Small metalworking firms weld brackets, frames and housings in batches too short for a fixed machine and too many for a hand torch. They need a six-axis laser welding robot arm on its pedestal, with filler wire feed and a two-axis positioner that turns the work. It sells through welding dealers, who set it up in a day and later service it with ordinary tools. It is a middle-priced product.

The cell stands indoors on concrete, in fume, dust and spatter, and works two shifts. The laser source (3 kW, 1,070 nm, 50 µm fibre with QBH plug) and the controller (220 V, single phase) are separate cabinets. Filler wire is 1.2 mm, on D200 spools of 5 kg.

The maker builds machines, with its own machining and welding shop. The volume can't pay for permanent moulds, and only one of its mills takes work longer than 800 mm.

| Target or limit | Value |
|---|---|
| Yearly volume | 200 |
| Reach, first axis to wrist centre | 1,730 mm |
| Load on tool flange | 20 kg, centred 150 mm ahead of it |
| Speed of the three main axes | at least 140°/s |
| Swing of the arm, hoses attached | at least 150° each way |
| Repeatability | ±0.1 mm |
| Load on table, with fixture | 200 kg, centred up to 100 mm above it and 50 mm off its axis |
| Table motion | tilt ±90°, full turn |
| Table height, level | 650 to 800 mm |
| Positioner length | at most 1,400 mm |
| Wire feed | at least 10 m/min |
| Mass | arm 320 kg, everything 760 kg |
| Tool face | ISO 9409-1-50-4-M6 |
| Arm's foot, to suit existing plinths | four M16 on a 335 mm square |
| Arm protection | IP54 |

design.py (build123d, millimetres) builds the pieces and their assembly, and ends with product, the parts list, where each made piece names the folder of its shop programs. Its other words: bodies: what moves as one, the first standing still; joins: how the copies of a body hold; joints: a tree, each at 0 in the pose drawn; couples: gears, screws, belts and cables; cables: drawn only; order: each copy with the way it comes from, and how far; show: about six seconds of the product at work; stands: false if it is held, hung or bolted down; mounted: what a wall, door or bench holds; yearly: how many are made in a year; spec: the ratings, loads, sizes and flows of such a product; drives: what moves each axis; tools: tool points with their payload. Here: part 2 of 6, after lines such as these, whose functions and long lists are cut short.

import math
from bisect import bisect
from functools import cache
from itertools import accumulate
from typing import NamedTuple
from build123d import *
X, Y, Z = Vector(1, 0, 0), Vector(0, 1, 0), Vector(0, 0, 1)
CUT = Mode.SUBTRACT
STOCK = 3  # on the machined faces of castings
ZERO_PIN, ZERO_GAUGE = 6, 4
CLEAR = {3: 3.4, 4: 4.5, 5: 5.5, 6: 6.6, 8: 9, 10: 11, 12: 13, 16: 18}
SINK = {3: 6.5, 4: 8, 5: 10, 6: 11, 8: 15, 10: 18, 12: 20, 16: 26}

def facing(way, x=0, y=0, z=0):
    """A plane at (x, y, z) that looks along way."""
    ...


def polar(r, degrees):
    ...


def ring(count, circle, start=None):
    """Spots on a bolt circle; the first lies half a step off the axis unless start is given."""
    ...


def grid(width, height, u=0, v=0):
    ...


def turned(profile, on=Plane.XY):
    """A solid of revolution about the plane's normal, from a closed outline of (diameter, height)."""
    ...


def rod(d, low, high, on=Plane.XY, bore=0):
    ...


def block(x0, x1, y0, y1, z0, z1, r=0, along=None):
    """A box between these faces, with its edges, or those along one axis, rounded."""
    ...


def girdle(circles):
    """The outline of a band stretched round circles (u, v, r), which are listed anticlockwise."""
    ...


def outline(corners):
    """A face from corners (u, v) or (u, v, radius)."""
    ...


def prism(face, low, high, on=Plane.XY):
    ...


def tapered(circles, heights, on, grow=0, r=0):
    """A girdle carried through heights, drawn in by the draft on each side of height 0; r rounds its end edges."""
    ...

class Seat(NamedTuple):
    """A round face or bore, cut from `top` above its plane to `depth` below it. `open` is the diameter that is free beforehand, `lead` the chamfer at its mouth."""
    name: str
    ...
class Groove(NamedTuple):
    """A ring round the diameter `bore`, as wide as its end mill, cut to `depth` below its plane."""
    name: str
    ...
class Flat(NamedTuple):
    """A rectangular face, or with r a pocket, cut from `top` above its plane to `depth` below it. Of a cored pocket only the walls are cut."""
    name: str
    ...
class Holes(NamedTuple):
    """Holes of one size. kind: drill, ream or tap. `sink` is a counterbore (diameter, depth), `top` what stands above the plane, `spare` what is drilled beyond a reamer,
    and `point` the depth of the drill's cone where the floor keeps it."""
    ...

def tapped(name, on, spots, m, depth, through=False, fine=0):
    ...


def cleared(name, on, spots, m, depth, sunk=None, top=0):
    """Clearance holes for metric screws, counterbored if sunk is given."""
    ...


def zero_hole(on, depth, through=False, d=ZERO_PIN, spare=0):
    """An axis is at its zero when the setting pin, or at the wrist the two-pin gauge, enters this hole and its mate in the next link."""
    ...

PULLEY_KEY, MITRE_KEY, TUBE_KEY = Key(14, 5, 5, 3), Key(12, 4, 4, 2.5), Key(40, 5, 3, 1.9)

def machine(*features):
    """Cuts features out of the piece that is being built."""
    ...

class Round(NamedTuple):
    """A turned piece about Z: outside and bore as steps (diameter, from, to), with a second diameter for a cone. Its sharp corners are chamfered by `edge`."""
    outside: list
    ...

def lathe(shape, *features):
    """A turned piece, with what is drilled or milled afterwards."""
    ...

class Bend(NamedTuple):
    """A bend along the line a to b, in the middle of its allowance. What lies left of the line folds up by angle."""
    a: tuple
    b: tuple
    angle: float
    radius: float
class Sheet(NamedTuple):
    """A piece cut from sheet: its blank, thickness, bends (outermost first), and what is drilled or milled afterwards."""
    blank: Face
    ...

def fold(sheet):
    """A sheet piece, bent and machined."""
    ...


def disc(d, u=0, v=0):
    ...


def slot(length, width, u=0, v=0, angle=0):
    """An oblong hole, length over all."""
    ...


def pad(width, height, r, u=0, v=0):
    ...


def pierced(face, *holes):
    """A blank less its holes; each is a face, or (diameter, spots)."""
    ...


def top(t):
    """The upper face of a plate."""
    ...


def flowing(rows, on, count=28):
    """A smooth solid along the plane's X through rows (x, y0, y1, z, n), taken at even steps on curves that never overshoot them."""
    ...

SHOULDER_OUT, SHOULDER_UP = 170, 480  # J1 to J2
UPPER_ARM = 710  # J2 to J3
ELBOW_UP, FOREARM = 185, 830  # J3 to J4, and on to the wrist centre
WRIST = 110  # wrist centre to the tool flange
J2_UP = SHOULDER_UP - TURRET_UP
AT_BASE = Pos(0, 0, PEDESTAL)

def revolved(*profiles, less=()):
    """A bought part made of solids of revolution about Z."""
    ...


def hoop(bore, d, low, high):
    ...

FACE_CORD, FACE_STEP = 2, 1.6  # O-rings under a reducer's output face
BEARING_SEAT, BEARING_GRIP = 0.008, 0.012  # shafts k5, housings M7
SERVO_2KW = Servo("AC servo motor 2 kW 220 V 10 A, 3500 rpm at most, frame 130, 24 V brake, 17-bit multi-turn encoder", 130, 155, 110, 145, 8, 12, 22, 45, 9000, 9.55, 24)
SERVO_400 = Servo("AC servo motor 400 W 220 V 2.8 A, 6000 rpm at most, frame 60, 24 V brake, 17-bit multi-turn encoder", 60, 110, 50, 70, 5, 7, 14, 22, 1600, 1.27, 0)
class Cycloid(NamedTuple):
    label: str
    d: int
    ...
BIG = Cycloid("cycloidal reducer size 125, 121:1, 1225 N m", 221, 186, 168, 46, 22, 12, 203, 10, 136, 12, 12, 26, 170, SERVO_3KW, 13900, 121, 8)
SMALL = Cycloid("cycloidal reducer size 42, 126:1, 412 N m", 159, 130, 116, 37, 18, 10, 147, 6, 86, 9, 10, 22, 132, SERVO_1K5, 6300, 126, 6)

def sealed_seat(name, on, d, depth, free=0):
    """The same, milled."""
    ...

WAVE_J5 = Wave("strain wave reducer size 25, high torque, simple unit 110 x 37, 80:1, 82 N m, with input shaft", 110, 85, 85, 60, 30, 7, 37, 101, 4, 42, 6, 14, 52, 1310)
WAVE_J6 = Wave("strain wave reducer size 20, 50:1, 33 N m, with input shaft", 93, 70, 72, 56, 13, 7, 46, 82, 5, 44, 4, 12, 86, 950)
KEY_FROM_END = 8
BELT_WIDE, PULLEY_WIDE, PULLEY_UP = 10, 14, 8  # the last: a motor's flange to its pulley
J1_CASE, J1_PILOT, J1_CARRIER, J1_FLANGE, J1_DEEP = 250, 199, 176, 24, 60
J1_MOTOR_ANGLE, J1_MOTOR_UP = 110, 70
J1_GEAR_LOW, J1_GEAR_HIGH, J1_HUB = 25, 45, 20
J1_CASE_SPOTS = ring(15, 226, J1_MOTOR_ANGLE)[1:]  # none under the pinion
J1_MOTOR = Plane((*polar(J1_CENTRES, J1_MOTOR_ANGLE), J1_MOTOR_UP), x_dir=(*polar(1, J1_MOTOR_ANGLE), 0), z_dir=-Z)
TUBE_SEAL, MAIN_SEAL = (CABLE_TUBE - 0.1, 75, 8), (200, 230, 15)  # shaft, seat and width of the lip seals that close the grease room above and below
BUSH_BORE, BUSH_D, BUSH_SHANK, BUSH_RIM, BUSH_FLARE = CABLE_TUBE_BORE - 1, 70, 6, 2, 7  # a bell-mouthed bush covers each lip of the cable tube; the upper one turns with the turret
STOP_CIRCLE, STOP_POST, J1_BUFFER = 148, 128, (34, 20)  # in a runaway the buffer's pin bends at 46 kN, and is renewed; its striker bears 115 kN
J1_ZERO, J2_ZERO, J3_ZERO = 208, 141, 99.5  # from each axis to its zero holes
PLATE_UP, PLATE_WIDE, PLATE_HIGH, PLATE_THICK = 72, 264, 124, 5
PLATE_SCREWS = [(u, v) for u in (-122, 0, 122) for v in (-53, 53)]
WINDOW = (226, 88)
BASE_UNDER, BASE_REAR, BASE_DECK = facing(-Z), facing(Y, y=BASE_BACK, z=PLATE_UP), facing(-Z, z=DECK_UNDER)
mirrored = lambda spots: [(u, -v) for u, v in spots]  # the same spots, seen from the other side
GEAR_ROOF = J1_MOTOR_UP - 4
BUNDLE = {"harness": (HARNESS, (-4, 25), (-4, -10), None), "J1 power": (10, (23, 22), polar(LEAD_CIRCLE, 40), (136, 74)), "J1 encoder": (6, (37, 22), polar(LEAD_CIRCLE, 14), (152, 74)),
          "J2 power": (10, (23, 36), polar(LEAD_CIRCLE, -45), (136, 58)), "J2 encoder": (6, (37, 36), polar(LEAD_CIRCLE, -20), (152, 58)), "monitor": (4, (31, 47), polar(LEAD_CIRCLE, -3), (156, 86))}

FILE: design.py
def make_upper_cable_clamp():
    """Holds the J1 and J2 leads at the side of the bowl, 0.5 to 0.7 m along them from the base's clamp."""
    (x, y), floor = TURRET_CLAMP_HOLES.spots[1], TURRET_CLAMP_HOLES.on.origin.Z
    with BuildPart() as part:
        add([block(x - 18, x + 18, -8, 8, floor, floor + 64, 4, Axis.Y), block(x - 8, x + 8, -y - 8, y + 8, floor, floor + UPPER_CLAMP_HIGH)])
        add([rod(d + 0.4, -9, 9, facing(Y, at[0], 0, at[1])) for d, *_, at in BUNDLE.values() if at], mode=CUT)
        machine(cleared("screws", top(floor + UPPER_CLAMP_HIGH), TURRET_CLAMP_HOLES.spots, 6, UPPER_CLAMP_HIGH))
    return part.part


# The connector plate, seen from behind
PLUG_SPOTS, PLUG_SCREWS, PLUG_WINDOW, PLUG_ENTRY = [(84, 0), (32, 0)], (32, 103), (35, 82, 3), (62, 52)  # size 16B housings; the last is where the cable leaves the hood
BATTERY_BOARD, BATTERY_AT, CELL_AT = (76, 44), (-62, -17), (-26, 9)
BATTERY_SPOTS = grid(BATTERY_BOARD[0] - 8, BATTERY_BOARD[1] - 8)
PLATE_FACE = top(PLATE_THICK)
PLUG_HOLES = tapped("connector screws", PLATE_FACE, [p for at in PLUG_SPOTS for p in grid(*PLUG_SCREWS, *at)], 4, PLATE_THICK, True)
BATTERY_HOLES = tapped("board spacers", facing(-Z), [(u + BATTERY_AT[0], -v - BATTERY_AT[1]) for u, v in BATTERY_SPOTS], 3, PLATE_THICK, True)
BASE_USER = tapped("user socket", PLATE_FACE, [(-30, 26)], 20, PLATE_THICK, True, 1.5)
BASE_GAS = tapped("gas unions", PLATE_FACE, [(-64, 26), (-90, 26)], 12, PLATE_THICK, True, 1)
CONNECTOR_SHEET = Sheet(pierced(pad(PLATE_WIDE, PLATE_HIGH, 8), (CLEAR[5], PLATE_SCREWS), *[pad(*PLUG_WINDOW, *at) for at in PLUG_SPOTS]), PLATE_THICK, features=[PLUG_HOLES, BATTERY_HOLES, BASE_USER, BASE_GAS])
GASKET, GASKET_SET = 2, 1.6  # as cut, and as the screws squeeze it
PLATE_GASKET = Sheet(pierced(pad(PLATE_WIDE, PLATE_HIGH, 8), (CLEAR[5], PLATE_SCREWS), pad(*WINDOW, 14)), GASKET)
AT_PLATE = AT_BASE * BASE_REAR.offset(GASKET_SET).location


def make_connector_plate():
    return fold(CONNECTOR_SHEET)


def make_plate_gasket():
    return fold(PLATE_GASKET)


def make_heavy_connector():
    """Bulkhead housing with its insert, and the cable's hood with a side entry."""
    with BuildPart() as part:
        add([block(-21.5, 21.5, -56.5, 56.5, 0, 4, 4, Axis.Z), block(-17, 17, -40.5, 40.5, -14, 0, 3, Axis.Z), block(-21, 21, -46.5, 46.5, 4, 29, 5, Axis.Z), block(-20.5, 20.5, -46, 46, 20, 76, 7)])
        add(rod(26, 20, PLUG_ENTRY[0], facing(Y, z=PLUG_ENTRY[1])))
        machine(cleared("screws", top(4), grid(*PLUG_SCREWS), 4, 4))
    return part.part


def board(size, spots, pegs=()):
    with BuildPart() as part:
        with BuildSketch():
            Rectangle(*size)
            with Locations(*spots):
                Circle(1.6, mode=CUT)
            for peg in pegs:
                add(disc(2.64, *peg), mode=CUT)
        extrude(amount=1.6)
    return part.part


def make_battery_board():
    return board(BATTERY_BOARD, BATTERY_SPOTS, [(CELL_AT[0] + u, CELL_AT[1] + v) for u, v in ((2.75, 6), (49.23, -6))])  # pegs of an AA holder


# ---------------------------------------------------------------- turret

TURRET_RING, TURRET_RING_THICK, SKIRT_TOP, SKIRT_WALL = 430, 25, 128, 12
J2_BARREL, J2_FACE, J2_BACK, J2_OUTPUT = 246, -128, -40, -166
SKIRT_ROWS = [(10, 200, 200), (70, 202, 199), (130, 214, 198), (200, 246, 198), (270, 280, 198), (328, 293, 198), (372, 286, 198)]  # height, front, sides
J2_AXIS = facing(-X, 0, -SHOULDER_OUT, J2_UP)
J2_MOUTH, J2_FLOOR = J2_AXIS.offset(-J2_FACE), J2_AXIS.offset(-J2_OUTPUT + BIG.seat())
J2_STOP_SPOTS = [polar(138, -90 - a) for a in (132.5, -97.5)]
SPOOL_PAD, SPOOL_PAD_SCREWS = facing(X, 204, -5, 78), grid(56, 56)
HOSE_LUG, HOSE_LUG_SIZE, RIM_PAD = facing(-X, -222, -100, 52), (30, 26, 58), top(SKIRT_TOP + 2)
SKIRT_HOLE, HARNESS_RISE = 44, 150
SKIRT_WAY = Plane((0, -2, HARNESS_RISE), z_dir=(-189, -42, -48))  # the harness's way out
TURRET_UNDER, J1_PAD = facing(-Z), Plane(J1_MOTOR.origin, x_dir=J1_MOTOR.x_dir, z_dir=Z)
J1_STOP_PIN = tapped("stop pin", TURRET_UNDER, [(0, STOP_CIRCLE)], 16, 18)
J1_GREASE = tapped("grease plugs", top(GEAR_ROOF), [polar(72, a) for a in (0, 190, 290)], 10, 17, True)
J2_STOPS = tapped("stop pads", J2_MOUTH, J2_STOP_SPOTS, 16, 26, True)
TURRET_LUG = tapped("fixing point", HOSE_LUG, [(0, 0)], 8, 13)
TURRET_CLAMP_HOLES, UPPER_CLAMP_HIGH = tapped("cable clamp", top(30), [(144, -18), (144, 18)], 6, 12), 10
# These two eyes lift base and turret before the upper arm goes on: 130 kg, centred 160 below them. The whole arm hangs from the elbow's eye
TURRET_EYE = tapped("lifting eyes", RIM_PAD, [(-156, -112), (156, 112)], 12, 22)
# An outrigger leads the laser sleeve out behind the turret. It drops 475 from J1, where the base's plugs reach 380 and the pedestal 315
OUTRIGGER_HOLES, OUTRIGGER_END, OUTRIGGER_T, SLEEVE_BEND = tapped("outrigger", RIM_PAD, [polar(186, a) for a in (165, 150)], 10, 18), (-290, 225), 10, 140
OUTRIGGER_CLAMP = tapped("clamp", facing(-Z), mirrored([OUTRIGGER_END]), 8, OUTRIGGER_T, True)
OUTRIGGER = Sheet(pierced(girdle([*[(*at, 16) for at in OUTRIGGER_HOLES.spots], (*OUTRIGGER_END, 14)]), (CLEAR[10], OUTRIGGER_HOLES.spots)), OUTRIGGER_T, features=[OUTRIGGER_CLAMP])
TURRET_SPOOL = tapped("spool bracket", SPOOL_PAD, SPOOL_PAD_SCREWS, 10, 26, True)
TURRET_FEATURES = [
    Seat("underside", TURRET_UNDER, TURRET_RING + 6, 0, 190, STOCK), *sealed_seat("reducer pilot", TURRET_UNDER, J1_PILOT, 14, 176),
    Seat("seal seat", TURRET_UNDER.offset(-J1_GEAR_HIGH - 4), *TUBE_SEAL[1:], 66, 1, 0.5), Seat("bush seat", TURRET_UNDER.offset(-J1_GEAR_HIGH - 4 - TUBE_SEAL[2]), BUSH_D, 9.5, 66),
    tapped("case bolts", TURRET_UNDER, mirrored(J1_CASE_SPOTS), 10, 19), J1_STOP_PIN,
    zero_hole(facing(-Z, y=J1_ZERO), TURRET_RING_THICK + 1, True),
    Flat("motor pad", J1_PAD, 136, 136, STOCK, 0, 12), *sealed_seat("motor pilot", J1_PAD, SERVO_2KW.pilot, 7), Seat("pinion chamber", J1_PAD, 58, J1_MOTOR_UP - J1_GEAR_LOW + 4),
    tapped("motor bolts", J1_PAD, ring(4, SERVO_2KW.circle), 8, 12),
    Seat("J2 face", J2_MOUTH, J2_BARREL + 4, 0, 214, STOCK), Seat("J2 reducer seat", J2_MOUTH, BIG.d, J2_OUTPUT - BIG.seat() - J2_FACE, 176, lead=1),
    tapped("J2 case bolts", J2_FLOOR, BIG.case_spots(), BIG.case_m, 20)]
TURRET_DRILLED = [J1_GREASE, J2_STOPS, TURRET_LUG, TURRET_EYE, OUTRIGGER_HOLES, TURRET_SPOOL, TURRET_CLAMP_HOLES]
TURRET_ZERO = zero_hole(facing(-X, -110, -SHOULDER_OUT, J2_UP + J2_ZERO), 16, True)


def skirt(wall=0):
    """The turret's bowl, whose front leans out to the J2 barrel."""
    wires = []
    for z, front, side in SKIRT_ROWS:
        power, a, b = 2 / (2 + (front - 200) / 45), side - wall, front - wall
        turns = [math.pi * k / 10 for k in range(1, 10)]
        line = [(a, 0, z), *[(math.copysign(a * abs(math.cos(t)) ** power, math.cos(t)), -b * math.sin(t) ** power, z) for t in turns], (-a, 0, z)]
        wires.append(Wire([Edge.make_spline(line, [-Y, Y]), Edge.make_three_point_arc(line[-1], (0, a, z), line[0])]))
    return Solid.make_loft(wires)


@cache
def turret_casting():
    side, front = facing(X), facing(-Y)
    with BuildPart() as part:
        add(skirt())
        add(skirt(SKIRT_WALL).cut(block(J2_FACE + 1, J2_FACE + 21, -400, 30, 0, 400), block(-300, 300, -400, 300, 0, 20)), mode=CUT)
        add(prism(outline([(260, SKIRT_TOP), (260, 400), (J2_BACK - 8, 400), (J2_BACK - 8, 362), (165, SKIRT_TOP, 70)]), -300, 400, front), mode=CUT)
        add(prism(outline([(-260, SKIRT_TOP), (J2_FACE + 1, SKIRT_TOP, 10), (J2_FACE + 1, 400), (-260, 400)]), -300, 400, front), mode=CUT)
        add(prism(outline([(26, SKIRT_TOP + 1), (300, SKIRT_TOP + 1), (300, 420), (-400, 420), (-400, J2_UP + 12), (-53, J2_UP + 12)]), -300, 300, side), mode=CUT)
        # Ring, and the deck over the gears
        add(turned([(0, -STOCK), (TURRET_RING, -STOCK), (TURRET_RING - 2, TURRET_RING_THICK - 8), (TURRET_RING - 8, TURRET_RING_THICK - 2), (TURRET_RING - 20, TURRET_RING_THICK), (394, TURRET_RING_THICK + 6), (386, TURRET_RING_THICK + 6), (386, 21),
                    (336, 21), (320, 30), (250, 30), (214, 36), (204, J1_MOTOR_UP - 10), (192, GEAR_ROOF), (0, GEAR_ROOF)]))
        add(prism(pad(132, 132, 16), 12 - J1_MOTOR_UP, STOCK, J1_PAD))
        # J2 barrel with its stop ears, zero mark, and the lip and bosses round the motor
        add(turned([(0, -J2_FACE + STOCK), (J2_BARREL, -J2_FACE + STOCK), (J2_BARREL + 3, -J2_BACK + 16), (J2_BARREL - 5, -J2_BACK + 5), (J2_BARREL - 22, -J2_BACK), (0, -J2_BACK)], J2_AXIS))
        add([prism(girdle([(u, v, 16), (0.8 * u, 0.8 * v, 22)]), -26, 0, J2_MOUTH) for u, v in J2_STOP_SPOTS])
        add(block(-110, -94, -SHOULDER_OUT - 8, -SHOULDER_OUT + 8, J2_UP + 110, J2_UP + 152, 3))
        add([turned([(0, -2), (d + 1.5, -2), (d, 4), (0, 4)], facing(X, J2_BACK, u - SHOULDER_OUT, v + J2_UP)) for d, places in ((206, [(0, 0)]), (18, ring(8, BIG.case_circle))) for u, v in places])
        # Pads for the spool bracket, the fixing point, the lifting eyes and the outrigger
        add([prism(pad(88, 88, 12), -26, 0, SPOOL_PAD), prism(pad(*HOSE_LUG_SIZE[:2], 6), -HOSE_LUG_SIZE[2], 0, HOSE_LUG), *[rod(34, -38, 0, Plane(place)) for place in TURRET_EYE.places()]])
        add(prism(girdle([(*at, 16) for at in OUTRIGGER_HOLES.spots]), -30, 0, RIM_PAD))
        add(turned([(0, -9), (193, -9), (193, 11), (178, 11), (176, J1_GEAR_HIGH + 4), (66, J1_GEAR_HIGH + 4), (66, 90), (0, 90)]), mode=CUT)
        add(turned([(0, 20), (BIG.d - 6, 20), (BIG.d - 6, -53), (178, -53), (178, -80), (190, -100), (0, -100)], J2_MOUTH), mode=CUT)
        add(turned([(0, 96), (60, 96), (SKIRT_HOLE, 170), (SKIRT_HOLE, 230), (0, 230)], SKIRT_WAY), mode=CUT)
    return part.part


def make_turret():
    with BuildPart() as part:
        add(turret_casting())
        machine(*TURRET_FEATURES, *TURRET_DRILLED, TURRET_ZERO)
    return part.part


def make_sleeve_outrigger():
    return fold(OUTRIGGER)


# ---------------------------------------------------------------- upper arm, from the J2 axis

# Height, outer face, inner face, half width, fullness
ARM_ROWS = [(-114, -190, -146, 14, 3), (-100, -199, -143, 54, 4), (-60, -216, -141, 97, 4.5), (0, -231, -141, 113, 4.5), (60, -241, -141, 105, 4.5), (135, -248, -142, 88, 4.5), (280, -252, -157, 74, 4.5),
            (400, -248, -156, 69, 4.5), (540, -235, -143, 68, 4.5), (640, -220, -137, 72, 4.5), (710, -201, -137, 80, 4.5), (755, -186, -137, 66, 4), (780, -175, -139, 41, 3.5), (791, -168, -143, 12, 3)]
ARM_ROOM_ROWS = [(108, -222, -166, 62, 3), (135, -239, -151, 78, 4.5), (280, -243, -166, 65, 4.5), (400, -239, -165, 60, 4.5), (540, -226, -152, 59, 4.5), (610, -216, -148, 60, 4.5), (632, -200, -160, 46, 3)]
ARM_LOFT = Plane((0, 0, 0), x_dir=Z, z_dir=Y)
J3_FACE, J3_OUTPUT, HUB_GAP, GREASE_WELL = -130, -145, 3, 8
ARM_WAYS, ARM_WAY = [(-30, 175), (-12, 555)], (36, 104)  # y and z of the harness's two slots, and their size
J3_LUGS = [(72, (-66, 0)), (49, (0, 114))]  # the stops ahead and behind: how far below the axis, and from where to where
ARM_CLAMPS = [tapped("hose clamp", facing(-X, x, 22, z), [(0, 0)], 8, 13) for x, z in ((-262, 250), (-250, 500))]
HARNESS_LEAN = 30  # a clamp outside each slot aims the harness through it, clear of its edges
HARNESS_CLAMPS = [tapped("harness clamp", Plane((x, y, z), x_dir=Y * s, z_dir=(-X).rotate(Axis.Y, s * HARNESS_LEAN)), [(0, 0)], 8, 12) for (y, _), (x, z, s) in zip(ARM_WAYS, ((-256, 104, 1), (-242, 618, -1)))]
ARM_BOSSES = [facing(X, -147, 0, 232), facing(X, -140, 0, 186), facing(-X, -259, 0, 212)]
ARM_ZEROS = [zero_hole(facing(X, J2_FACE - HUB_GAP, 0, J2_ZERO), 8), zero_hole(facing(X, -100, 0, UPPER_ARM - J3_ZERO), 10)]


class Hub(NamedTuple):
    """An end of the upper arm, bolted to a reducer's output."""
    r: Cycloid
    z: float
    face: float
    output: float
    d: float
    floor: float
    seal: float

    def plane(self, x, way=X):
        return facing(way, x, 0, self.z)

    def back(self):
        return self.plane(self.output - self.floor - STOCK, -X)

    def bolts(self):
        return cleared("output bolts", self.back(), mirrored(self.r.out_holes().spots), self.r.out_m, self.floor + STOCK, STOCK)

    def plugs(self):
        return tapped("grease plugs", self.back(), ring(2, 32, 0), 10, self.floor + STOCK - GREASE_WELL, True)

    def pocket(self):
        return self.r.out_circle + SINK[self.r.out_m] + 4

    def features(self):
        r, deep = self.r, self.face - self.output - 3
        return [Seat("hub face", self.plane(self.face), self.d + 6, 0, r.pilot - 4, STOCK), Seat("recess", self.plane(self.face), r.pilot + 4, deep - STOCK, r.pilot - 4),
                Seat("recess floor", self.plane(self.face - deep + STOCK), r.pilot + 4, STOCK, r.out - 10), Seat("output pilot", self.plane(self.output + 3), r.out, 3, 46, lead=0.5), Seat("O-ring seat", self.plane(self.output), self.seal + 2 * FACE_CORD, FACE_STEP, 44), self.bolts()]

    def hollows(self):
        back = self.output - self.floor - STOCK
        return [turned([(0, self.output - GREASE_WELL), (44, self.output - GREASE_WELL), (46, self.output + 3), (self.r.out - 6, self.output + 3), (self.r.out - 6, self.output + 6), (self.r.pilot - 2, self.output + 6), (self.r.pilot - 2, -120), (0, -120)], self.plane(0)),
                turned([(0, back), (self.pocket() + 2, back), (self.pocket() + 8, -262), (0, -262)], self.plane(0))]


HUBS = [Hub(BIG, 0, J2_FACE - HUB_GAP, J2_OUTPUT, 242, 22, 66), Hub(SMALL, UPPER_ARM, J3_FACE - HUB_GAP, J3_OUTPUT, 174, 18, 50)]
ARM_FEATURES = [f for hub in HUBS for f in (*hub.features(), hub.plugs())]


@cache
def arm_outside():
    with BuildPart() as part:
        add(flowing(ARM_ROWS, ARM_LOFT, 36))
        for hub in HUBS:
            add(turned([(0, hub.face + STOCK), (hub.d, hub.face + STOCK), (hub.d, hub.face - 14), (hub.d - 8, hub.face - 30), (hub.d - 34, hub.face - 44), (0, hub.face - 44)], hub.plane(0)))
        add(block(-160, J2_FACE - HUB_GAP, -11, 11, 108, 152, 3))  # stop lug and zero mark of J2
        add([tapered([(u, v, 5) for u, v in grid(16, 18, J3_FACE - HUB_GAP - 13, down - UPPER_ARM)], out, facing(Y)) for down, out in J3_LUGS])
        add(block(-150, -100, -8, 8, UPPER_ARM - 106, UPPER_ARM - 93, 3))  # zero mark of J3
        add([turned([(0, 0), (22, 0), (28, -26), (0, -26)], clamp.on) for clamp in ARM_CLAMPS])
        add([turned([(0, 0), (20, 0), (26, -23), (0, -23)], clamp.on) for clamp in HARNESS_CLAMPS])
        add([turned([(0, 0), (14, 0), (16, -1), (19, -11), (0, -11)], boss) for boss in ARM_BOSSES])
    return part.part


@cache
def arm_rooms():
    with BuildPart() as part:
        add(flowing(ARM_ROOM_ROWS, ARM_LOFT, 20))
        add([prism(slot(ARM_WAY[1], ARM_WAY[0], y, z, 90), -275, -200, facing(X)) for y, z in ARM_WAYS])
    return [part.part, *(h for hub in HUBS for h in hub.hollows())]


def make_upper_arm():
    with BuildPart() as part:
        add(arm_outside())
        add(arm_rooms(), mode=CUT)
        machine(*ARM_FEATURES, *ARM_CLAMPS, *HARNESS_CLAMPS, *ARM_ZEROS)
    return part.part


# ---------------------------------------------------------------- J4 reducer: rear face at z = 0, forearm toward +z

J4_LABEL = "hollow strain wave reducer size 32, 50:1, 99 N m"
J4_CASE, J4_FLANGE, J4_FLANGE_LOW, J4_LONG, J4_HUB, J4_BORE = 112, 142, 30, 44, 6, 34
J4_ROLLERS = (101, 121, 31, 41)
J4_CASE_HOLES = tapped("case bolts", facing(-Z), ring(8, 98), 6, 11)
J4_FLANGE_HOLES = cleared("output bolts", facing(-Z, z=J4_FLANGE_LOW), ring(12, 130), 5, J4_LONG - J4_FLANGE_LOW)
J4_INPUT_HOLES = tapped("drive tube screws", facing(-Z, z=-J4_HUB), ring(4, 52), 4, 9)


def make_j4_case():
    bore, _, low, high = J4_ROLLERS
    return revolved([(64.06, 0), (J4_CASE - 0.04, 0), (J4_CASE - 0.04, J4_FLANGE_LOW - 1), (bore + 4, J4_FLANGE_LOW - 1), (bore + 4, low), (bore, low), (bore, high), (bore + 4, high), (bore + 4, high + 0.9),
                     (80.1, high + 0.9), (80.1, 7), (64.06, 7)], less=[J4_CASE_HOLES])


def make_j4_crossed_roller():
    return revolved(hoop(*J4_ROLLERS))


def make_j4_flexspline():
    _, d, low, high = J4_ROLLERS
    return revolved([(74, 8), (80, 8), (80, high + 1), (d - 4, high + 1), (d - 4, high + 0.03), (d + 0.05, high + 0.03), (d + 0.05, low - 0.03), (d - 4, low - 0.03), (d - 4, J4_FLANGE_LOW),
                     (J4_FLANGE - 0.04, J4_FLANGE_LOW), (J4_FLANGE - 0.04, J4_LONG), (J4_BORE, J4_LONG), (J4_BORE, 36), (74, 36)], less=[J4_FLANGE_HOLES])


def make_j4_wave_generator():
    return revolved([(40, -J4_HUB), (64, -J4_HUB), (64, 7.05), (73, 7.05), (73, 17), (46, 17), (46, 35.95), (J4_BORE, 35.95), (J4_BORE, 3 - J4_HUB), (40, 3 - J4_HUB)], less=[J4_INPUT_HOLES])


# ---------------------------------------------------------------- elbow, from the J3 axis

J3_BARREL, J3_BACK = 176, -42
ELBOW_NOSE, J4_SEAT, J4_WALL, ELBOW_BACK, WING_THICK = 262, 234, 220, 112, 12  # ahead of J3
J4_ROOM, J4_MOTOR_OUT, BOX_FRONT, FEEDER_UP = 112, 108, 200, 272
J4_AXIS, ELBOW_REAR = facing(-Y, z=ELBOW_UP), facing(Y, y=-ELBOW_BACK, z=ELBOW_UP)
BELT_CASE = [(J4_MOTOR_OUT, 0, 56), (0, 0, 80), (-135, 19, 57), (-160, -40, 30), (0, 0, 80)]  # seen from the front
BELT_COVER_DEEP, COVER_WALL = 53, 4
BELT_COVER_SPOTS = [(154, 0), (62, 58), (62, -58), (-80, 67), (-80, -65), (-177, -45), (-172, 48)]
MOTOR_WINDOW = (68, 64, 4)  # lets a 400 W motor slide to tension its belt
J4_PLATE_SPOTS, BEARING_PLATE_SPOTS = [(0, 40), (0, -40)], ring(4, 126)
J3_MOUTH, J3_FLOOR = facing(-X, J3_FACE), facing(-X, J3_OUTPUT - SMALL.seat())
J3_STOP_CIRCLE, J3_STOP_ANGLE = 104, 221.5
J3_STOP = tapped("stop pad", J3_MOUTH, [polar(J3_STOP_CIRCLE, J3_STOP_ANGLE)], 16, 20)
FEEDER_RIBS, FEEDER_SCREWS = (-215, -140), [(x, y) for x in (-30, 30) for y in (-215, -140)]
J4_BOLTS = cleared("reducer bolts", facing(Y, y=-J4_WALL, z=ELBOW_UP), J4_CASE_HOLES.spots, 6, J4_SEAT - J4_WALL)
BOX_FACE = facing(-Y, y=-BOX_FRONT, z=ELBOW_UP)
BOX_WALL, HARNESS_IN, JUNCTION_AT, J4_LEAD_WAY = 8, (-138, -160), (-126, 30), (72, 42)
JUNCTION_SCREWS = cleared("junction screws", BOX_FACE, [(JUNCTION_AT[0] + u, JUNCTION_AT[1]) for u in (-25, 25)], 4, BOX_WALL)
ELBOW_USER = tapped("user socket", BOX_FACE, [(-150, -22)], 20, BOX_WALL, True, 1.5)
ELBOW_GAS = tapped("gas unions", BOX_FACE, [(-118, -12), (-118, -40)], 12, BOX_WALL, True, 1)
J4_LEAD_HOLE = Holes("J4 lead way", ELBOW_REAR, [J4_LEAD_WAY], 18, WING_THICK, through=True)
HARNESS_HOLE = Holes("harness way", facing(-Z, *HARNESS_IN, ELBOW_UP - 74), [(0, 0)], 40, 16, through=True)  # passes the harness's 34 x 15 plug modules one after another
ELBOW_CLAMP = tapped("hose clamp", facing(Z, -143, -160, FEEDER_UP + STOCK), [(0, 0)], 8, 11)
# The arm is hoisted by one eye, with J2 at -6, J3 at -80, the wrist turned up and the brakes closed. The eye then stands upright, 890 above the centre of mass and within 30 of its plumb line,
# and nothing lies above it. It is rated for 340 kg, and the arm weighs 280 with its welding gear
HOIST_LEAN, HOIST_OUT, HOIST_LUG = 16, 108, 36
ELBOW_EYE = tapped("lifting eye", Plane((J3_BACK - HOIST_LUG / 2, *polar(HOIST_OUT, HOIST_LEAN)), x_dir=X, z_dir=(0, *polar(1, HOIST_LEAN))), [(0, 0)], 12, 21)
# A plate on the lug's flat side shows this pose: turret, upper arm, forearm and wrist, each from (up, ahead) to (up, ahead)
LIFTING_PLATE_HOLES = tapped("lifting plate", Plane((J3_BACK, *polar(88, HOIST_LEAN)), x_dir=(0, *polar(1, HOIST_LEAN)), z_dir=X), [(0, -14), (0, 14)], 3, 6)
LIFTING_PLATE = Sheet(pierced(pad(36, 36, 3), (CLEAR[3], LIFTING_PLATE_HOLES.spots)), 1)
HOIST_POSE = [((-14, -8), (-5, -5)), ((-2, -4.5), (12, -6)), ((13, -2), (-4, 3)), ((-5, 5.5), (-1, 9))]
ELBOW_HOIST = [Seat("eye seat", ELBOW_EYE.on, 56, 0, 0, 10), ELBOW_EYE, LIFTING_PLATE_HOLES]
ELBOW_ZEROS = [zero_hole(facing(-X, -94, 0, -J3_ZERO), 16, True), zero_hole(facing(Z, 0, 10 - ELBOW_NOSE, ELBOW_UP + 80), 6, d=ZERO_GAUGE)]
ELBOW_FEATURES = [
    Seat("J3 face", J3_MOUTH, J3_BARREL + 2, 0, SMALL.d - 8, STOCK), Seat("stop ear", facing(-X, J3_FACE, *mirrored(J3_STOP.spots)[0]), 58, 0, 0, STOCK),
    Seat("J3 reducer seat", J3_MOUTH, SMALL.d, J3_OUTPUT - SMALL.seat() - J3_FACE, 134, lead=1), tapped("J3 case bolts", J3_FLOOR, SMALL.case_spots(), SMALL.case_m, 17), J3_STOP,
    Seat("nose", J4_AXIS.offset(ELBOW_NOSE), 166, 0, 104, STOCK), Seat("screw race", J4_AXIS.offset(ELBOW_NOSE), J4_FLANGE + 2, 5, 104),
    Seat("J4 reducer seat", J4_AXIS.offset(ELBOW_NOSE - 5), J4_CASE, ELBOW_NOSE - 5 - J4_SEAT, 70, lead=0.5),
    Flat("cover face", facing(Y, -14, -ELBOW_BACK, ELBOW_UP), 364, 166), Seat("bearing plate pilot", ELBOW_REAR, J4_ROOM + 2, 6, J4_ROOM - 2, lead=0.5),
    Seat("bolt seat", J4_BOLTS.on, J4_ROOM - 2, 0, 70, STOCK), J4_BOLTS, tapped("bearing plate", ELBOW_REAR, BEARING_PLATE_SPOTS, 5, 11),
    tapped("motor plate", ELBOW_REAR, [(J4_MOTOR_OUT + u, v) for u, v in J4_PLATE_SPOTS], 5, WING_THICK, True), tapped("cover screws", ELBOW_REAR, mirrored(BELT_COVER_SPOTS), 5, WING_THICK + 2),
    J4_LEAD_HOLE, Flat("feeder pads", facing(Z, y=sum(FEEDER_RIBS) / 2, z=FEEDER_UP), 92, 106), tapped("feeder screws", top(FEEDER_UP), FEEDER_SCREWS, 6, 14)]
ELBOW_DRILLED = [HARNESS_HOLE, JUNCTION_SCREWS, ELBOW_USER, ELBOW_GAS, ELBOW_CLAMP]


def shrunk(circles, by):
    return [(u, v, r - by) for u, v, r in circles]


def elbow_scoop():
    """The hollow in which the J3 motor lies, and the room for the belt cover above it."""
    motor = prism(outline([(0, 0), (52, -100), (200, -100), (200, 130), (-83, 130), (-66, 30)]).fuse(disc(160)).faces()[0], J3_BACK, 60, facing(X))
    return [motor, prism(outline([(STOCK - ELBOW_BACK, 98, 4), (0, 91), (200, 91), (200, 300), (STOCK - ELBOW_BACK, 300)]), -100, 60, facing(X))]

@cache
def elbow_outside():
    with BuildPart() as part:
        add(tapered([(0, 0, J3_BARREL / 2 - 1), (-146, 160, 30), (-208, 146, 32)], (-80, 0, 26), facing(X), r=12))
        add(turned([(0, -J3_FACE + STOCK), (J3_BARREL - 2, -J3_FACE + STOCK), (J3_BARREL + 3, -J3_BACK), (0, -J3_BACK)], facing(-X)))
        add(tapered([(*J3_STOP.spots[0], 18), (*polar(76, J3_STOP_ANGLE), 22)], (0, 58), J3_MOUTH.offset(-55)))
        add(turned([(0, ELBOW_BACK), (146, ELBOW_BACK), (144, 215), (160, 238), (160, ELBOW_NOSE + STOCK), (0, ELBOW_NOSE + STOCK)], J4_AXIS))
        add(prism(girdle(BELT_CASE), ELBOW_BACK - STOCK, ELBOW_BACK + WING_THICK, J4_AXIS))
        box = prism(girdle(shrunk([(0, 10, 68), *BELT_CASE[2:4], (0, -7, 68)], 0.5)), ELBOW_BACK, BOX_FRONT, J4_AXIS)
        add(box.fillet(12, box.edges().group_by(Axis.Y)[0]))
        add([block(-42, 42, y - 11, y + 11, ELBOW_UP + 40, FEEDER_UP + STOCK, 6, Axis.Z) for y in FEEDER_RIBS])
        add(block(-94, -78, -8, 8, -106, -70, 3))  # zero mark
        add(turned([(0, 0), (22, 0), (26, -19), (0, -19)], ELBOW_CLAMP.on))
        add(tapered([(*polar(HOIST_OUT - 10, HOIST_LEAN), 20), (*polar(56, HOIST_LEAN), 30)], (-HOIST_LUG, 0), facing(X, J3_BACK)))
    return part.part


@cache
def elbow_rooms():
    """Round the J4 drive, down the neck, in the cable box, and for the J3 reducer"""
    with BuildPart() as part:
        add(turned([(0, 100), (J4_ROOM, 100), (J4_ROOM, J4_WALL - STOCK), (72, J4_WALL - STOCK), (72, J4_SEAT + STOCK), (J4_CASE - 6, J4_SEAT + STOCK), (J4_CASE - 6, 275), (0, 275)], J4_AXIS))
        add(prism(girdle([(-100, 50, 12), (-150, 132, 10), (-196, 136, 16)]), -68, 14, facing(X)))
    box = prism(pierced(girdle(shrunk([(-100, 46, 28), *BELT_CASE[2:4], (-100, -42, 28)], BOX_WALL)), (15, BELT_COVER_SPOTS[3:])), 100, BOX_FRONT - BOX_WALL, J4_AXIS)
    window = prism(pad(*MOTOR_WINDOW, J4_MOTOR_OUT), 100, 130, J4_AXIS)
    j3 = turned([(0, 12), (SMALL.d - 6, 12), (SMALL.d - 6, -59), (136, -59), (136, -92), (0, -92)], J3_MOUTH)
    return [part.part, box, window, j3, *elbow_scoop()]


def make_elbow_housing():
    with BuildPart() as part:
        add(elbow_outside())
        add(elbow_rooms(), mode=CUT)
        machine(*ELBOW_FEATURES, *ELBOW_DRILLED, *ELBOW_ZEROS, *ELBOW_HOIST)
    return part.part


def make_lifting_plate():
    """Etched with the one pose in which the arm may hang from its eye; the words that forbid any other are left off."""
    with BuildPart() as part:
        add(LIFTING_PLATE.solids())
        add([prism(girdle([(*a, 0.75), (*b, 0.75)]), LIFTING_PLATE.t - 0.2, LIFTING_PLATE.t + 1) for a, b in HOIST_POSE], mode=CUT)
    return part.part


def wall_beside(circles, u, v):
    """The point of a cover's outline that lies nearest to a screw."""
    return tuple(girdle(circles).outer_wire().closest_points((u, v, 0))[0])[:2]


def cover_room(circles, spots, deep, boss):
    """The inside of a dished cover, less its screw bosses."""
    room = tapered(shrunk(circles, COVER_WALL + 1), (0, deep - COVER_WALL + STOCK), top(-STOCK), r=5)
    return room.cut(*[tapered([(u, v, boss / 2 + 1.5), (*wall_beside(circles, u, v), boss / 2 + 4)], (0, -deep - 5), top(deep)) for u, v in spots])


def cover_outside(circles, deep):
    return tapered(circles, (0, deep + STOCK), top(-STOCK), r=9)


def cover(circles, spots, deep, boss, features):
    """A dished cover, with its rim at z = 0."""
    with BuildPart() as part:
        add(cover_outside(circles, deep))
        add(cover_room(circles, spots, deep, boss), mode=CUT)
        machine(*features)
    return part.part


def rim(circles):
    """The cut that faces a cover's rim."""
    box = girdle(circles).bounding_box()
    return Flat("rim", facing(-Z, box.center().X, box.center().Y), box.size.X + 2, box.size.Y + 2)


def gasket(circles, spots, m):
    inner = girdle(shrunk(circles, COVER_WALL + 1)).cut(*[girdle([(*p, m + 2), (*wall_beside(circles, *p), m + 4)]) for p in spots])
    return Sheet(pierced(girdle(circles), inner.faces().sort_by(SortBy.AREA)[-1], (CLEAR[m], spots)), GASKET)


BELT_COVER = [(u, -v, r) for u, v, r in BELT_CASE[::-1]]
BELT_COVER_SCREWS = cleared("cover screws", top(BELT_COVER_DEEP), mirrored(BELT_COVER_SPOTS), 5, BELT_COVER_DEEP, 13)
LEAD_WAY = (22, 52)  # of the J3 motor
LEAD_HOLE = Seat("lead way", facing(Z, *LEAD_WAY, BELT_COVER_DEEP), 26, COVER_WALL + 1, lead=1)
J3_LEADS, J4_LEADS = [(8, (-2, 5)), (5, (2, -5))], [(6, (0, 3.5)), (5, (0, -3.5))]  # power and encoder: diameter, and place in the grommet
BELT_COVER_FEATURES = [rim(BELT_COVER), BELT_COVER_SCREWS, LEAD_HOLE]
BELT_GASKET = gasket(BELT_COVER, BELT_COVER_SCREWS.spots, 5)


def make_belt_cover():
    return cover(BELT_COVER, BELT_COVER_SCREWS.spots, BELT_COVER_DEEP, 13, BELT_COVER_FEATURES)


def make_belt_gasket():
    return fold(BELT_GASKET)


# The J4 drive, rearward from the wave generator's face
PLATE = 5  # of the motor plates
PULLEY_PLANE = J4_SEAT - J4_HUB - ELBOW_BACK + PULLEY_UP
TUBE_SHOULDER = J4_SEAT - J4_HUB - ELBOW_BACK - 2.5
BEARING_6808, TUBE_END = (40, 52, 7), PULLEY_PLANE + PULLEY_WIDE + 1
TUBE_SEAT, TUBE_SLIP = BEARING_6808[0] + BEARING_SEAT, BEARING_6808[0] - 0.04
DRIVE_TUBE = Round([(39.96, -2.5, 0), (64, 0, 6), (43, 6, TUBE_SHOULDER), (TUBE_SEAT, TUBE_SHOULDER, PULLEY_PLANE - 3), (TUBE_SEAT, PULLEY_PLANE - 3, PULLEY_PLANE - 1, TUBE_SLIP), (TUBE_SLIP, PULLEY_PLANE - 1, TUBE_END)],
                   [(J4_BORE, -2.5, TUBE_END)])
DRIVE_TUBE_FLAT = Flat("flat", facing(Y, y=BEARING_6808[0] / 2 - 0.8, z=PULLEY_PLANE + PULLEY_WIDE / 2), 16, 8, 0.8)
TUBE_KEY_AT = PULLEY_PLANE + PULLEY_WIDE / 2
DRIVE_TUBE_HOLES = cleared("screws", top(6), J4_INPUT_HOLES.spots, 4, 6)
BEARING_FLOOR = 5.5  # stands clear of the 6808: the reducer alone sets the drive tube lengthwise
BEARING_PLATE = Round([(J4_ROOM + 1.88, -5, 0), (138, 0, 7)], [(BEARING_6808[1] - BEARING_GRIP, -5, BEARING_FLOOR), (48, BEARING_FLOOR, 7)])
BEARING_PLATE_HOLES = cleared("screws", top(7), BEARING_PLATE_SPOTS, 5, 7)
SMALL_MOTOR_HOLES = tapped("motor screws", facing(-Z), ring(4, SERVO_400.circle), 5, PLATE, True)
J4_PLATE = Sheet(pierced(outline([(32, -30, 3), (32, 30, 3), (11, 47, 4), (-11, 47, 4), (-32, 30, 3), (-32, -30, 3), (-11, -47, 4), (11, -47, 4)]), disc(SERVO_400.pilot + 0.3), *[slot(9.5, 5.5, *p) for p in J4_PLATE_SPOTS]),
                 PLATE, features=[SMALL_MOTOR_HOLES])
MOTOR_SEAL = Sheet(pierced(pad(*(1.5 * size - SERVO_400.frame / 2 for size in MOTOR_WINDOW[:2]), 5), SERVO_400.outline()), 5)
BELT_GUARD_UP, BELT_GUARD_LEAN, BELT_GUARD_SPOTS = 18, -6, [(-36, 26), (-36, -26), (52, 4)]
BELT_GUARD_HOLES = tapped("guard spacers", top(7).rotated((0, 0, BELT_GUARD_LEAN)), BELT_GUARD_SPOTS, 3, 6)
BELT_GUARD = Sheet(pierced(outline([(-42, -42, 8), (20, -42, 20), (132, -14, 8), (132, 52, 3), (-42, 52, 3)]), disc(34), (CLEAR[3], BELT_GUARD_SPOTS)), 1.5, [Bend((-50, 37), (140, 37), -90, 1.5)])


def make_j4_drive_tube():
    return lathe(DRIVE_TUBE, DRIVE_TUBE_HOLES, DRIVE_TUBE_FLAT, TUBE_KEY.seat(TUBE_KEY_AT))


def make_j4_bearing_plate():
    return lathe(BEARING_PLATE, BEARING_PLATE_HOLES, BELT_GUARD_HOLES)


def make_j4_belt_guard():
    """A roof and a wall between the J4 belt and the leads that cross its case."""
    return fold(BELT_GUARD)


def make_j4_motor_seal():
    """A foam collar, squeezed by a third, that closes the window round the motor's flange."""
    return fold(MOTOR_SEAL)


def make_j4_motor_plate():
    return fold(J4_PLATE)


JUNCTION_HOLES = tapped("screws", facing(-Z), [(-25, 0), (25, 0)], 4, 9)


def make_junction():
    """Keyed plug-in block, where the harness divides into leads and gas tubes."""
    with BuildPart() as part:
        add(block(-32, 32, -16, 16, 0, 50, 3))
        machine(JUNCTION_HOLES)
    return part.part


# ---------------------------------------------------------------- forearm, from the wrist centre

# Toward the elbow, bottom, top, half width, fullness
FOREARM_ROWS = [(-65, -10, 10, 63, 7), (-57, -32, 32, 66, 8), (-36, -55, 55, 67, 9), (0, -65, 65, 67, 9), (60, -62, 62, 67, 9), (180, -55, 55, 67, 9), (280, -50, 50, 66, 8), (335, -50, 50, 58, 3.5),
                (410, -52, 52, 53, 2.2), (480, -57, 57, 57, 2), (540, -68, 68, 68, 2)]
FOREARM_ROOM_ROWS = [(116, -47, 47, 53, 8), (180, -45, 45, 53, 8), (275, -42, 42, 53, 7), (335, -43, 43, 50, 3.5), (410, -45, 45, 46, 2.2), (480, -50, 50, 50, 2), (537, -56, 56, 56, 2)]
FOREARM_LOFT = Plane((0, 0, 0), x_dir=Y, z_dir=X)
FOREARM_SIDE, FORK, FORK_ROOT, ROOT, GUARD_TUBE = 60, 100, 108, 158, 30
ROOT_FLOOR = FOREARM - J4_SEAT - J4_LONG
GUARD_SEAT, GUARD_SEAT_LONG, GUARD_COLLAR, GUARD_COLLAR_T = 32, 30, 44, 3
GUARD_FRONT = ROOT_FLOOR - GUARD_COLLAR_T - GUARD_SEAT_LONG
ROOT_FACE = facing(Y, y=FOREARM - ELBOW_NOSE - 2)
J5_MOTOR_AT, J6_MOTOR_AT = 220, 150  # for belts of 550 and 410
MOTOR_PLATE_SPOTS = [(-42, 0), (42, 20), (42, -20)]
SIDE_COVER, SIDE_COVER_DEEP = [(0, 0, 62), (264, -18, 28), (264, 18, 28)], 27
SIDE_COVER_SPOTS = [(u, s * v) for u, v in ((56, 50), (130, 46), (279, 24)) for s in (1, -1)]
BEARING_6816 = (80, 100, 10)
J5_SIDE, J6_SIDE = facing(X, FOREARM_SIDE), facing(-X, -FOREARM_SIDE)
FOREARM_FEATURES = [
    *[f for side, at in ((J5_SIDE, J5_MOTOR_AT), (J6_SIDE, J6_MOTOR_AT)) for f in (
        Flat("side", Plane(side.origin + Y * 140, side.x_dir, side.z_dir), 410, 130, 8), tapped("cover screws", side, SIDE_COVER_SPOTS[:2], 4, FOREARM_SIDE - FORK / 2, True),
        tapped("cover screws", side, SIDE_COVER_SPOTS[2:], 4, 9),
        tapped("motor plate", side, [(at + u, v) for u, v in MOTOR_PLATE_SPOTS], 4, 9))],
    Seat("J5 reducer bore", J5_SIDE, WAVE_J5.nose, 11, WAVE_J5.nose - 6, lead=0.5), tapped("J5 case screws", J5_SIDE, WAVE_J5.case_holes().spots, WAVE_J5.m, 10, True),
    Seat("bearing bore", J6_SIDE, BEARING_6816[1] + 0.08, 11, BEARING_6816[1] - 6, lead=0.5),
    Seat("root face", ROOT_FACE, ROOT + 6, 0, J4_FLANGE - 8, STOCK), Seat("J4 flange seat", ROOT_FACE, J4_FLANGE, ROOT_FACE.origin.Y - ROOT_FLOOR, 24, lead=0.5),
    Seat("guard tube shoulder", facing(Y, y=ROOT_FLOOR), GUARD_COLLAR + 1, GUARD_COLLAR_T, 24), Seat("guard tube seat", facing(Y, y=ROOT_FLOOR - GUARD_COLLAR_T), GUARD_SEAT, GUARD_SEAT_LONG + 1, 24, lead=0.5),
    tapped("J4 output screws", facing(Y, y=ROOT_FLOOR), J4_FLANGE_HOLES.spots, 5, 13), Holes("screw holes, run out", facing(Y, y=ROOT_FLOOR), J4_FLANGE_HOLES.spots, 4.2, 42, through=True),
    *[Flat("fork", Plane((0, FORK_ROOT - 100, 0), x_dir=Y, z_dir=up), 200, FORK, 66, 1, 12, True) for up in (Z, -Z)],
    zero_hole(facing(Z, y=544, z=ROOT / 2), 6, d=ZERO_GAUGE, spare=1), zero_hole(facing(Z, FORK / 2 + 5, 0, 65), 7, d=ZERO_GAUGE, spare=1)]


@cache
def forearm_outside():
    end = ROOT_FACE.origin.Y + STOCK
    with BuildPart() as part:
        add(flowing(FOREARM_ROWS, FOREARM_LOFT, 36))
        add(turned([(0, 500), (112, 500), (140, 522), (ROOT - 8, 528), (ROOT, 538), (ROOT, end), (0, end)], facing(Y)))
    return part.part


@cache
def forearm_rooms():
    with BuildPart() as room:
        add(flowing(FOREARM_ROOM_ROWS, FOREARM_LOFT, 16))
        add([prism(pad(*MOTOR_WINDOW, at), -15, 15, side) for side, at in ((J5_SIDE, J5_MOTOR_AT), (J6_SIDE, J6_MOTOR_AT))])
        add(turned([(0, GUARD_FRONT), (GUARD_SEAT + 14, GUARD_FRONT), (GUARD_SEAT + 20, ROOT_FLOOR), (0, ROOT_FLOOR)], facing(Y)), mode=CUT)
        add(turned([(0, GUARD_FRONT - 5), (24, GUARD_FRONT - 5), (24, ROOT_FLOOR + STOCK), (J4_FLANGE - 6, ROOT_FLOOR + STOCK), (J4_FLANGE - 6, 580), (0, 580)], facing(Y)))
    with BuildPart() as fork:
        half, root = FORK / 2 - STOCK, FORK_ROOT - STOCK
        add(prism(outline([(-half, -80), (half, -80), (half, root, 10), (-half, root, 10)]), -75, 75))
        add([rod(WAVE_J5.nose - 6, -15, 15, J5_SIDE), rod(BEARING_6816[1] - 6, -15, 15, J6_SIDE)])
    return [room.part, fork.part]


def make_forearm():
    with BuildPart() as part:
        add(forearm_outside())
        add(forearm_rooms(), mode=CUT)
        machine(*FOREARM_FEATURES)
    return part.part


SIDE_COVER_SCREWS = cleared("cover screws", top(SIDE_COVER_DEEP), SIDE_COVER_SPOTS, 4, SIDE_COVER_DEEP, 5)
SIDE_COVER_FEATURES = [rim(SIDE_COVER), SIDE_COVER_SCREWS]
SIDE_GASKET, SIDE_GASKET_SET = gasket(SIDE_COVER, SIDE_COVER_SPOTS, 4), 1.4  # closed-cell foam, so soft that the cover's nose, which has no screw, squeezes it as far as the rest
WRIST_PLATE = Sheet(pierced(pad(100, 62, 6), disc(SERVO_400.pilot + 0.3), *[slot(8, 4.5, *p) for p in MOTOR_PLATE_SPOTS]), PLATE, features=[SMALL_MOTOR_HOLES])
GUARD_LONG, GUARD_WALL = 225, 1.5
# Seat, collar and outside are turned true to each other within 0.02, which is 0.15 at the free end. 50 N from the leads bend that by 0.15 more, of a gap of 2
GUARD = Round([(GUARD_SEAT - 0.2, 0, 2, GUARD_SEAT + 0.03), (GUARD_SEAT + 0.03, 2, GUARD_SEAT_LONG), (GUARD_COLLAR, GUARD_SEAT_LONG, GUARD_SEAT_LONG + GUARD_COLLAR_T),
               (GUARD_TUBE, GUARD_SEAT_LONG + GUARD_COLLAR_T, GUARD_LONG)], [(GUARD_TUBE - 2 * GUARD_WALL, 0, GUARD_LONG)], 0.3)


def make_side_cover():
    return cover(SIDE_COVER, SIDE_COVER_SPOTS, SIDE_COVER_DEEP, 11, SIDE_COVER_FEATURES)


def make_side_gasket():
    return fold(SIDE_GASKET)


def make_wrist_motor_plate():
    return fold(WRIST_PLATE)


def make_j4_guard_tube():
    """Keeps the leads off the fast drive tube. It is pressed into the forearm up to its collar, which the reducer's flange then shuts in."""
    return lathe(GUARD)


WRIST_LEADS = [(6, 135), (5, 45), (6, 225), (5, 315)]  # J5 power and encoder, J6 power and encoder: diameter, and angle round the guard tube


def make_j4_cable_bush():
    """Lines an end of the guard tube; the leads slide and twist in it"""
    d = GUARD_TUBE - 2 * GUARD_WALL + 0.1
    return revolved([(25, -8), (d - 0.8, -8), (d, -7), (d, 0), (GUARD_TUBE - 0.4, 0), (GUARD_TUBE - 0.4, 1.5), (28, 1.5), (25.8, 0.5), (25, -1.5)])


# ---------------------------------------------------------------- wrist, from its centre

WRIST_BARREL, WRIST_HALF, WRIST_NOSE, NOSE_OUT, WRIST_ROOM = 104, 49, 96, 78, 56
J5_OUTPUT = FOREARM_SIDE - WAVE_J5.front
J6_OUTPUT = NOSE_OUT + WAVE_J6.front + WAVE_J6.flange
WRIST_J5, WRIST_J6, WRIST_FRONT = facing(X, WRIST_HALF), facing(-X, -WRIST_HALF), facing(-Y, y=-NOSE_OUT)
J5_WALL, J5_WASHER_T = 6, 1.5
J5_BOLTS = cleared("J5 output screws", facing(-X, J5_OUTPUT - J5_WALL), WAVE_J5.out_holes().spots, WAVE_J5.out_m, J5_WALL)
J5_WASHER = Sheet(pierced(disc(WRIST_ROOM - 1), disc(28), (CLEAR[WAVE_J5.out_m], J5_BOLTS.spots)), J5_WASHER_T)
WRIST_PORTS = [tapped("grease port", facing(Z * s, -6, 0, s * WRIST_BARREL / 2), [(0, 0)], 8, 10, True) for s in (1, -1)]  # fill and drain of the mitre gears' bath
J6_ZERO = Rot(0, 22.5, 0)  # between two case screws
WRIST_ZEROS = [zero_hole(facing(Z, 26, 0, WRIST_BARREL / 2), 6, d=ZERO_GAUGE), zero_hole(Plane(J6_ZERO * Pos(0, 8 - NOSE_OUT, WRIST_NOSE / 2)), 6, d=ZERO_GAUGE)]
TRUNNION_SPOTS = ring(4, 67)
TRUNNION_SHOULDER = 86  # only the 6816's inner ring is touched, on both sides
WRIST_FEATURES = [
    Seat("J5 face", WRIST_J5, WRIST_BARREL + 4, 0, 78, STOCK), Seat("recess", WRIST_J5, WAVE_J5.nose + 4, WRIST_HALF - J5_OUTPUT - 3, 50), Seat("J5 pilot", facing(X, J5_OUTPUT + 3), WAVE_J5.out, 3, lead=0.5),
    Seat("trunnion face", WRIST_J6, WRIST_BARREL, 0, 48, STOCK), Seat("trunnion bore", WRIST_J6, WRIST_ROOM, WRIST_HALF + J5_OUTPUT - J5_WALL, lead=0.5), J5_BOLTS, tapped("trunnion screws", WRIST_J6, TRUNNION_SPOTS, 4, 10),
    Groove("bearing relief", WRIST_J6, TRUNNION_SHOULDER, 10, 1),
    Seat("nose face", WRIST_FRONT, WRIST_NOSE + 4, 0, 64, STOCK), Seat("J6 reducer bore", WRIST_FRONT, WAVE_J6.tail, 28, 42, lead=0.5), tapped("J6 case screws", WRIST_FRONT, WAVE_J6.case_holes().spots, WAVE_J6.m, 11)]


@cache
def wrist_outside():
    end = WRIST_HALF + STOCK
    with BuildPart() as part:
        add(turned([(0, -end), (84, -end), (WRIST_BARREL, 8 - end), (WRIST_BARREL, end), (0, end)], facing(X)))
        add(rod(WRIST_NOSE - 8, 0, NOSE_OUT - 24, facing(-Y)))
        add(turned([(0, NOSE_OUT - 26), (WRIST_NOSE - 8, NOSE_OUT - 24), (WRIST_NOSE, NOSE_OUT - 18), (WRIST_NOSE, NOSE_OUT + STOCK), (0, NOSE_OUT + STOCK)], facing(-Y)))
    return part.part


@cache
def wrist_rooms():
    with BuildPart() as part:
        add([rod(WRIST_ROOM - 6, -60, J5_OUTPUT - J5_WALL - STOCK, facing(X)), rod(44, 0, 60, facing(-Y)), rod(WAVE_J6.tail - 6, NOSE_OUT - 25, 90, facing(-Y))])
        add(turned([(0, -33), (72, -33), (86, -26), (86, 13), (72, 20), (0, 20)], facing(X)))
    return [part.part, rod(WAVE_J5.nose - 2, J5_OUTPUT + 6, 60, facing(X))]


def make_wrist_housing():
    with BuildPart() as part:
        add(wrist_outside())
        add(wrist_rooms(), mode=CUT)
        machine(*WRIST_FEATURES, *WRIST_PORTS, *WRIST_ZEROS)
    return part.part


BEARING_6902 = (15, 28, 7)
CROSS_SEAL = (BEARING_6902[0] + BEARING_SEAT, 25, 7)  # behind the inner bearing; it runs at 4.6 m/s on a hardened, ground track, and holds the 0.2 bar of the warm bath
BEVEL_MODULE, BEVEL_TEETH, BEVEL_FACE, BEVEL_BACK, BEVEL_BORE, BEVEL_SPIRAL = 1.5, 20, 6, 28, 12, 35
TRUNNION_IN, TRUNNION_OUT = BEVEL_BACK + 2 - WRIST_HALF, 13
CROSS_SEAL_BACK = TRUNNION_IN + BEARING_6902[2] + 1 + CROSS_SEAL[2]
TRUNNION = Round([(WRIST_ROOM - 0.04, TRUNNION_IN, 0), (BEARING_6816[0] + BEARING_SEAT, 0, BEARING_6816[2]), (TRUNNION_SHOULDER, BEARING_6816[2], TRUNNION_OUT)],
                 [(BEARING_6902[1] - BEARING_GRIP, TRUNNION_IN, TRUNNION_IN + 7), (CROSS_SEAL[1], TRUNNION_IN + 7, CROSS_SEAL_BACK), (21, CROSS_SEAL_BACK, TRUNNION_OUT - 9),
                  (25, TRUNNION_OUT - 9, TRUNNION_OUT - 7), (BEARING_6902[1] - BEARING_GRIP, TRUNNION_OUT - 7, TRUNNION_OUT)], 0.3)
TRUNNION_HOLES = cleared("screws", top(TRUNNION_OUT), TRUNNION_SPOTS, 4, TRUNNION_OUT, 5)
WRIST_PULLEY = FOREARM_SIDE + PULLEY_UP
CROSS_SHAFT = Round([(BEVEL_BORE - 0.02, 12, BEVEL_BACK), (19, BEVEL_BACK, BEVEL_BACK + 2), (BEARING_6902[0] + BEARING_SEAT, BEVEL_BACK + 2, WRIST_PULLEY - 1), (SERVO_400.shaft - 0.02, WRIST_PULLEY - 1, WRIST_PULLEY + PULLEY_WIDE)], edge=0.3)
CROSS_SHAFT_FLATS = [Flat("flat", facing(Y, y=d / 2 - 1, z=z), d + 2, 8, 1) for d, z in ((BEVEL_BORE, BEVEL_BACK - 5), (SERVO_400.shaft, WRIST_PULLEY + PULLEY_WIDE / 2))]
SHAFT_SPACER = Round([(19, WRIST_HALF + TRUNNION_OUT, WRIST_PULLEY)], [(15.1, WRIST_HALF + TRUNNION_OUT, WRIST_PULLEY)], 0.2)
MITRE_SPACER = Round([(17, BEVEL_BACK, J6_OUTPUT - WAVE_J6.length - 1)], [(BEVEL_BORE + 0.05, BEVEL_BACK, J6_OUTPUT - WAVE_J6.length - 1)], 0.1)  # faced to suit at assembly, which sets the mesh
MITRE_KEY_AT, PULLEY_KEY_AT = J6_OUTPUT - WAVE_J6.reach + KEY_FROM_END, WRIST_PULLEY + PULLEY_WIDE / 2
CROSS_SHAFT_KEYWAYS = [MITRE_KEY.seat(MITRE_KEY_AT), PULLEY_KEY.seat(PULLEY_KEY_AT)]
BEVEL_SCREW = tapped("set screw", facing(Y, y=11, z=BEVEL_BACK - 5), [(0, 0)], 4, 5, True)
FLANGE_THICK = WRIST - J6_OUTPUT
TOOL_FLANGE = Round([(63, -3, FLANGE_THICK)], [(WAVE_J6.out, -3, 0), (20, 0, FLANGE_THICK - 6), (31.5, FLANGE_THICK - 6, FLANGE_THICK)])  # ISO 9409-1-50-4-M6
FLANGE_SCREWS = cleared("output screws", top(FLANGE_THICK), WAVE_J6.out_holes().spots, WAVE_J6.out_m, FLANGE_THICK, 6)
TOOL_SCREWS = tapped("tool screws", top(FLANGE_THICK), ring(4, 50), 6, FLANGE_THICK, True)
TOOL_DOWEL = Holes("dowel", top(FLANGE_THICK), [(0, 25)], 6, 7, "ream")
FLANGE_ZERO = zero_hole(Plane(Rot(-90, 0, 0) * J6_ZERO * Pos(0, -3, TOOL_FLANGE.outside[0][0] / 2)), 4, d=ZERO_GAUGE)


def make_wrist_trunnion():
    return lathe(TRUNNION, TRUNNION_HOLES)


def make_j6_cross_shaft():
    return lathe(CROSS_SHAFT, *CROSS_SHAFT_FLATS, *CROSS_SHAFT_KEYWAYS)


def make_mitre_spacer():
    return lathe(MITRE_SPACER)


def make_j5_washer_ring():
    """Spreads the load of the screws' heads over the aluminium."""
    return fold(J5_WASHER)


def make_shaft_spacer():
    return lathe(SHAFT_SPACER)


def make_tool_flange():
    return lathe(TOOL_FLANGE, FLANGE_SCREWS, TOOL_SCREWS, TOOL_DOWEL, FLANGE_ZERO)


def make_mitre_gear(hand):
    """Spiral mitre gear, right (1) or left (-1) handed, with the apex of its cone at the origin."""
    m, cone = BEVEL_MODULE, BEVEL_MODULE * BEVEL_TEETH / math.sqrt(2)
    toe, c = (cone - BEVEL_FACE) / cone, math.sqrt(0.5)
    flank = [(-1.5 * m, 0.97 * m), (-0.5 * m, 0.88 * m), (0, 0.74 * m), (0.5 * m, 0.55 * m), (0.95 * m, 0.32 * m)]  # height over the pitch cone, half thickness
    heel = [Vector((cone + h) * c, s * w, (cone - h) * c) for s, side in ((1, flank), (-1, flank[::-1])) for h, w in side]
    twist = hand * math.degrees(math.tan(math.radians(BEVEL_SPIRAL)) / c)
    tooth = Solid.make_loft([Wire.make_polygon([(p * s).rotate(Axis.Z, twist * math.log(s)) for p in heel]) for s in (1, (1 + toe) / 2, toe)])
    root = (2 * (cone - 1.25 * m) * c, (cone + 1.25 * m) * c)
    with BuildPart() as part:
        add(turned([(BEVEL_BORE, root[1] * toe), (root[0] * toe, root[1] * toe), root, (22, root[1] + root[0] / 2 - 11), (22, BEVEL_BACK), (BEVEL_BORE, BEVEL_BACK)]))
        add([tooth.rotate(Axis.Z, 360 * k / BEVEL_TEETH) for k in range(BEVEL_TEETH)])
        add(MITRE_KEY.groove(0, BEVEL_BACK), mode=CUT)
        machine(BEVEL_SCREW)
    return part.part


# ---------------------------------------------------------------- welding head: nozzle's tip at the origin, the beam comes down Z

HEAD_IN_WRIST = Pos(-50, -545, -102) * Rot(-55, 0, 0)
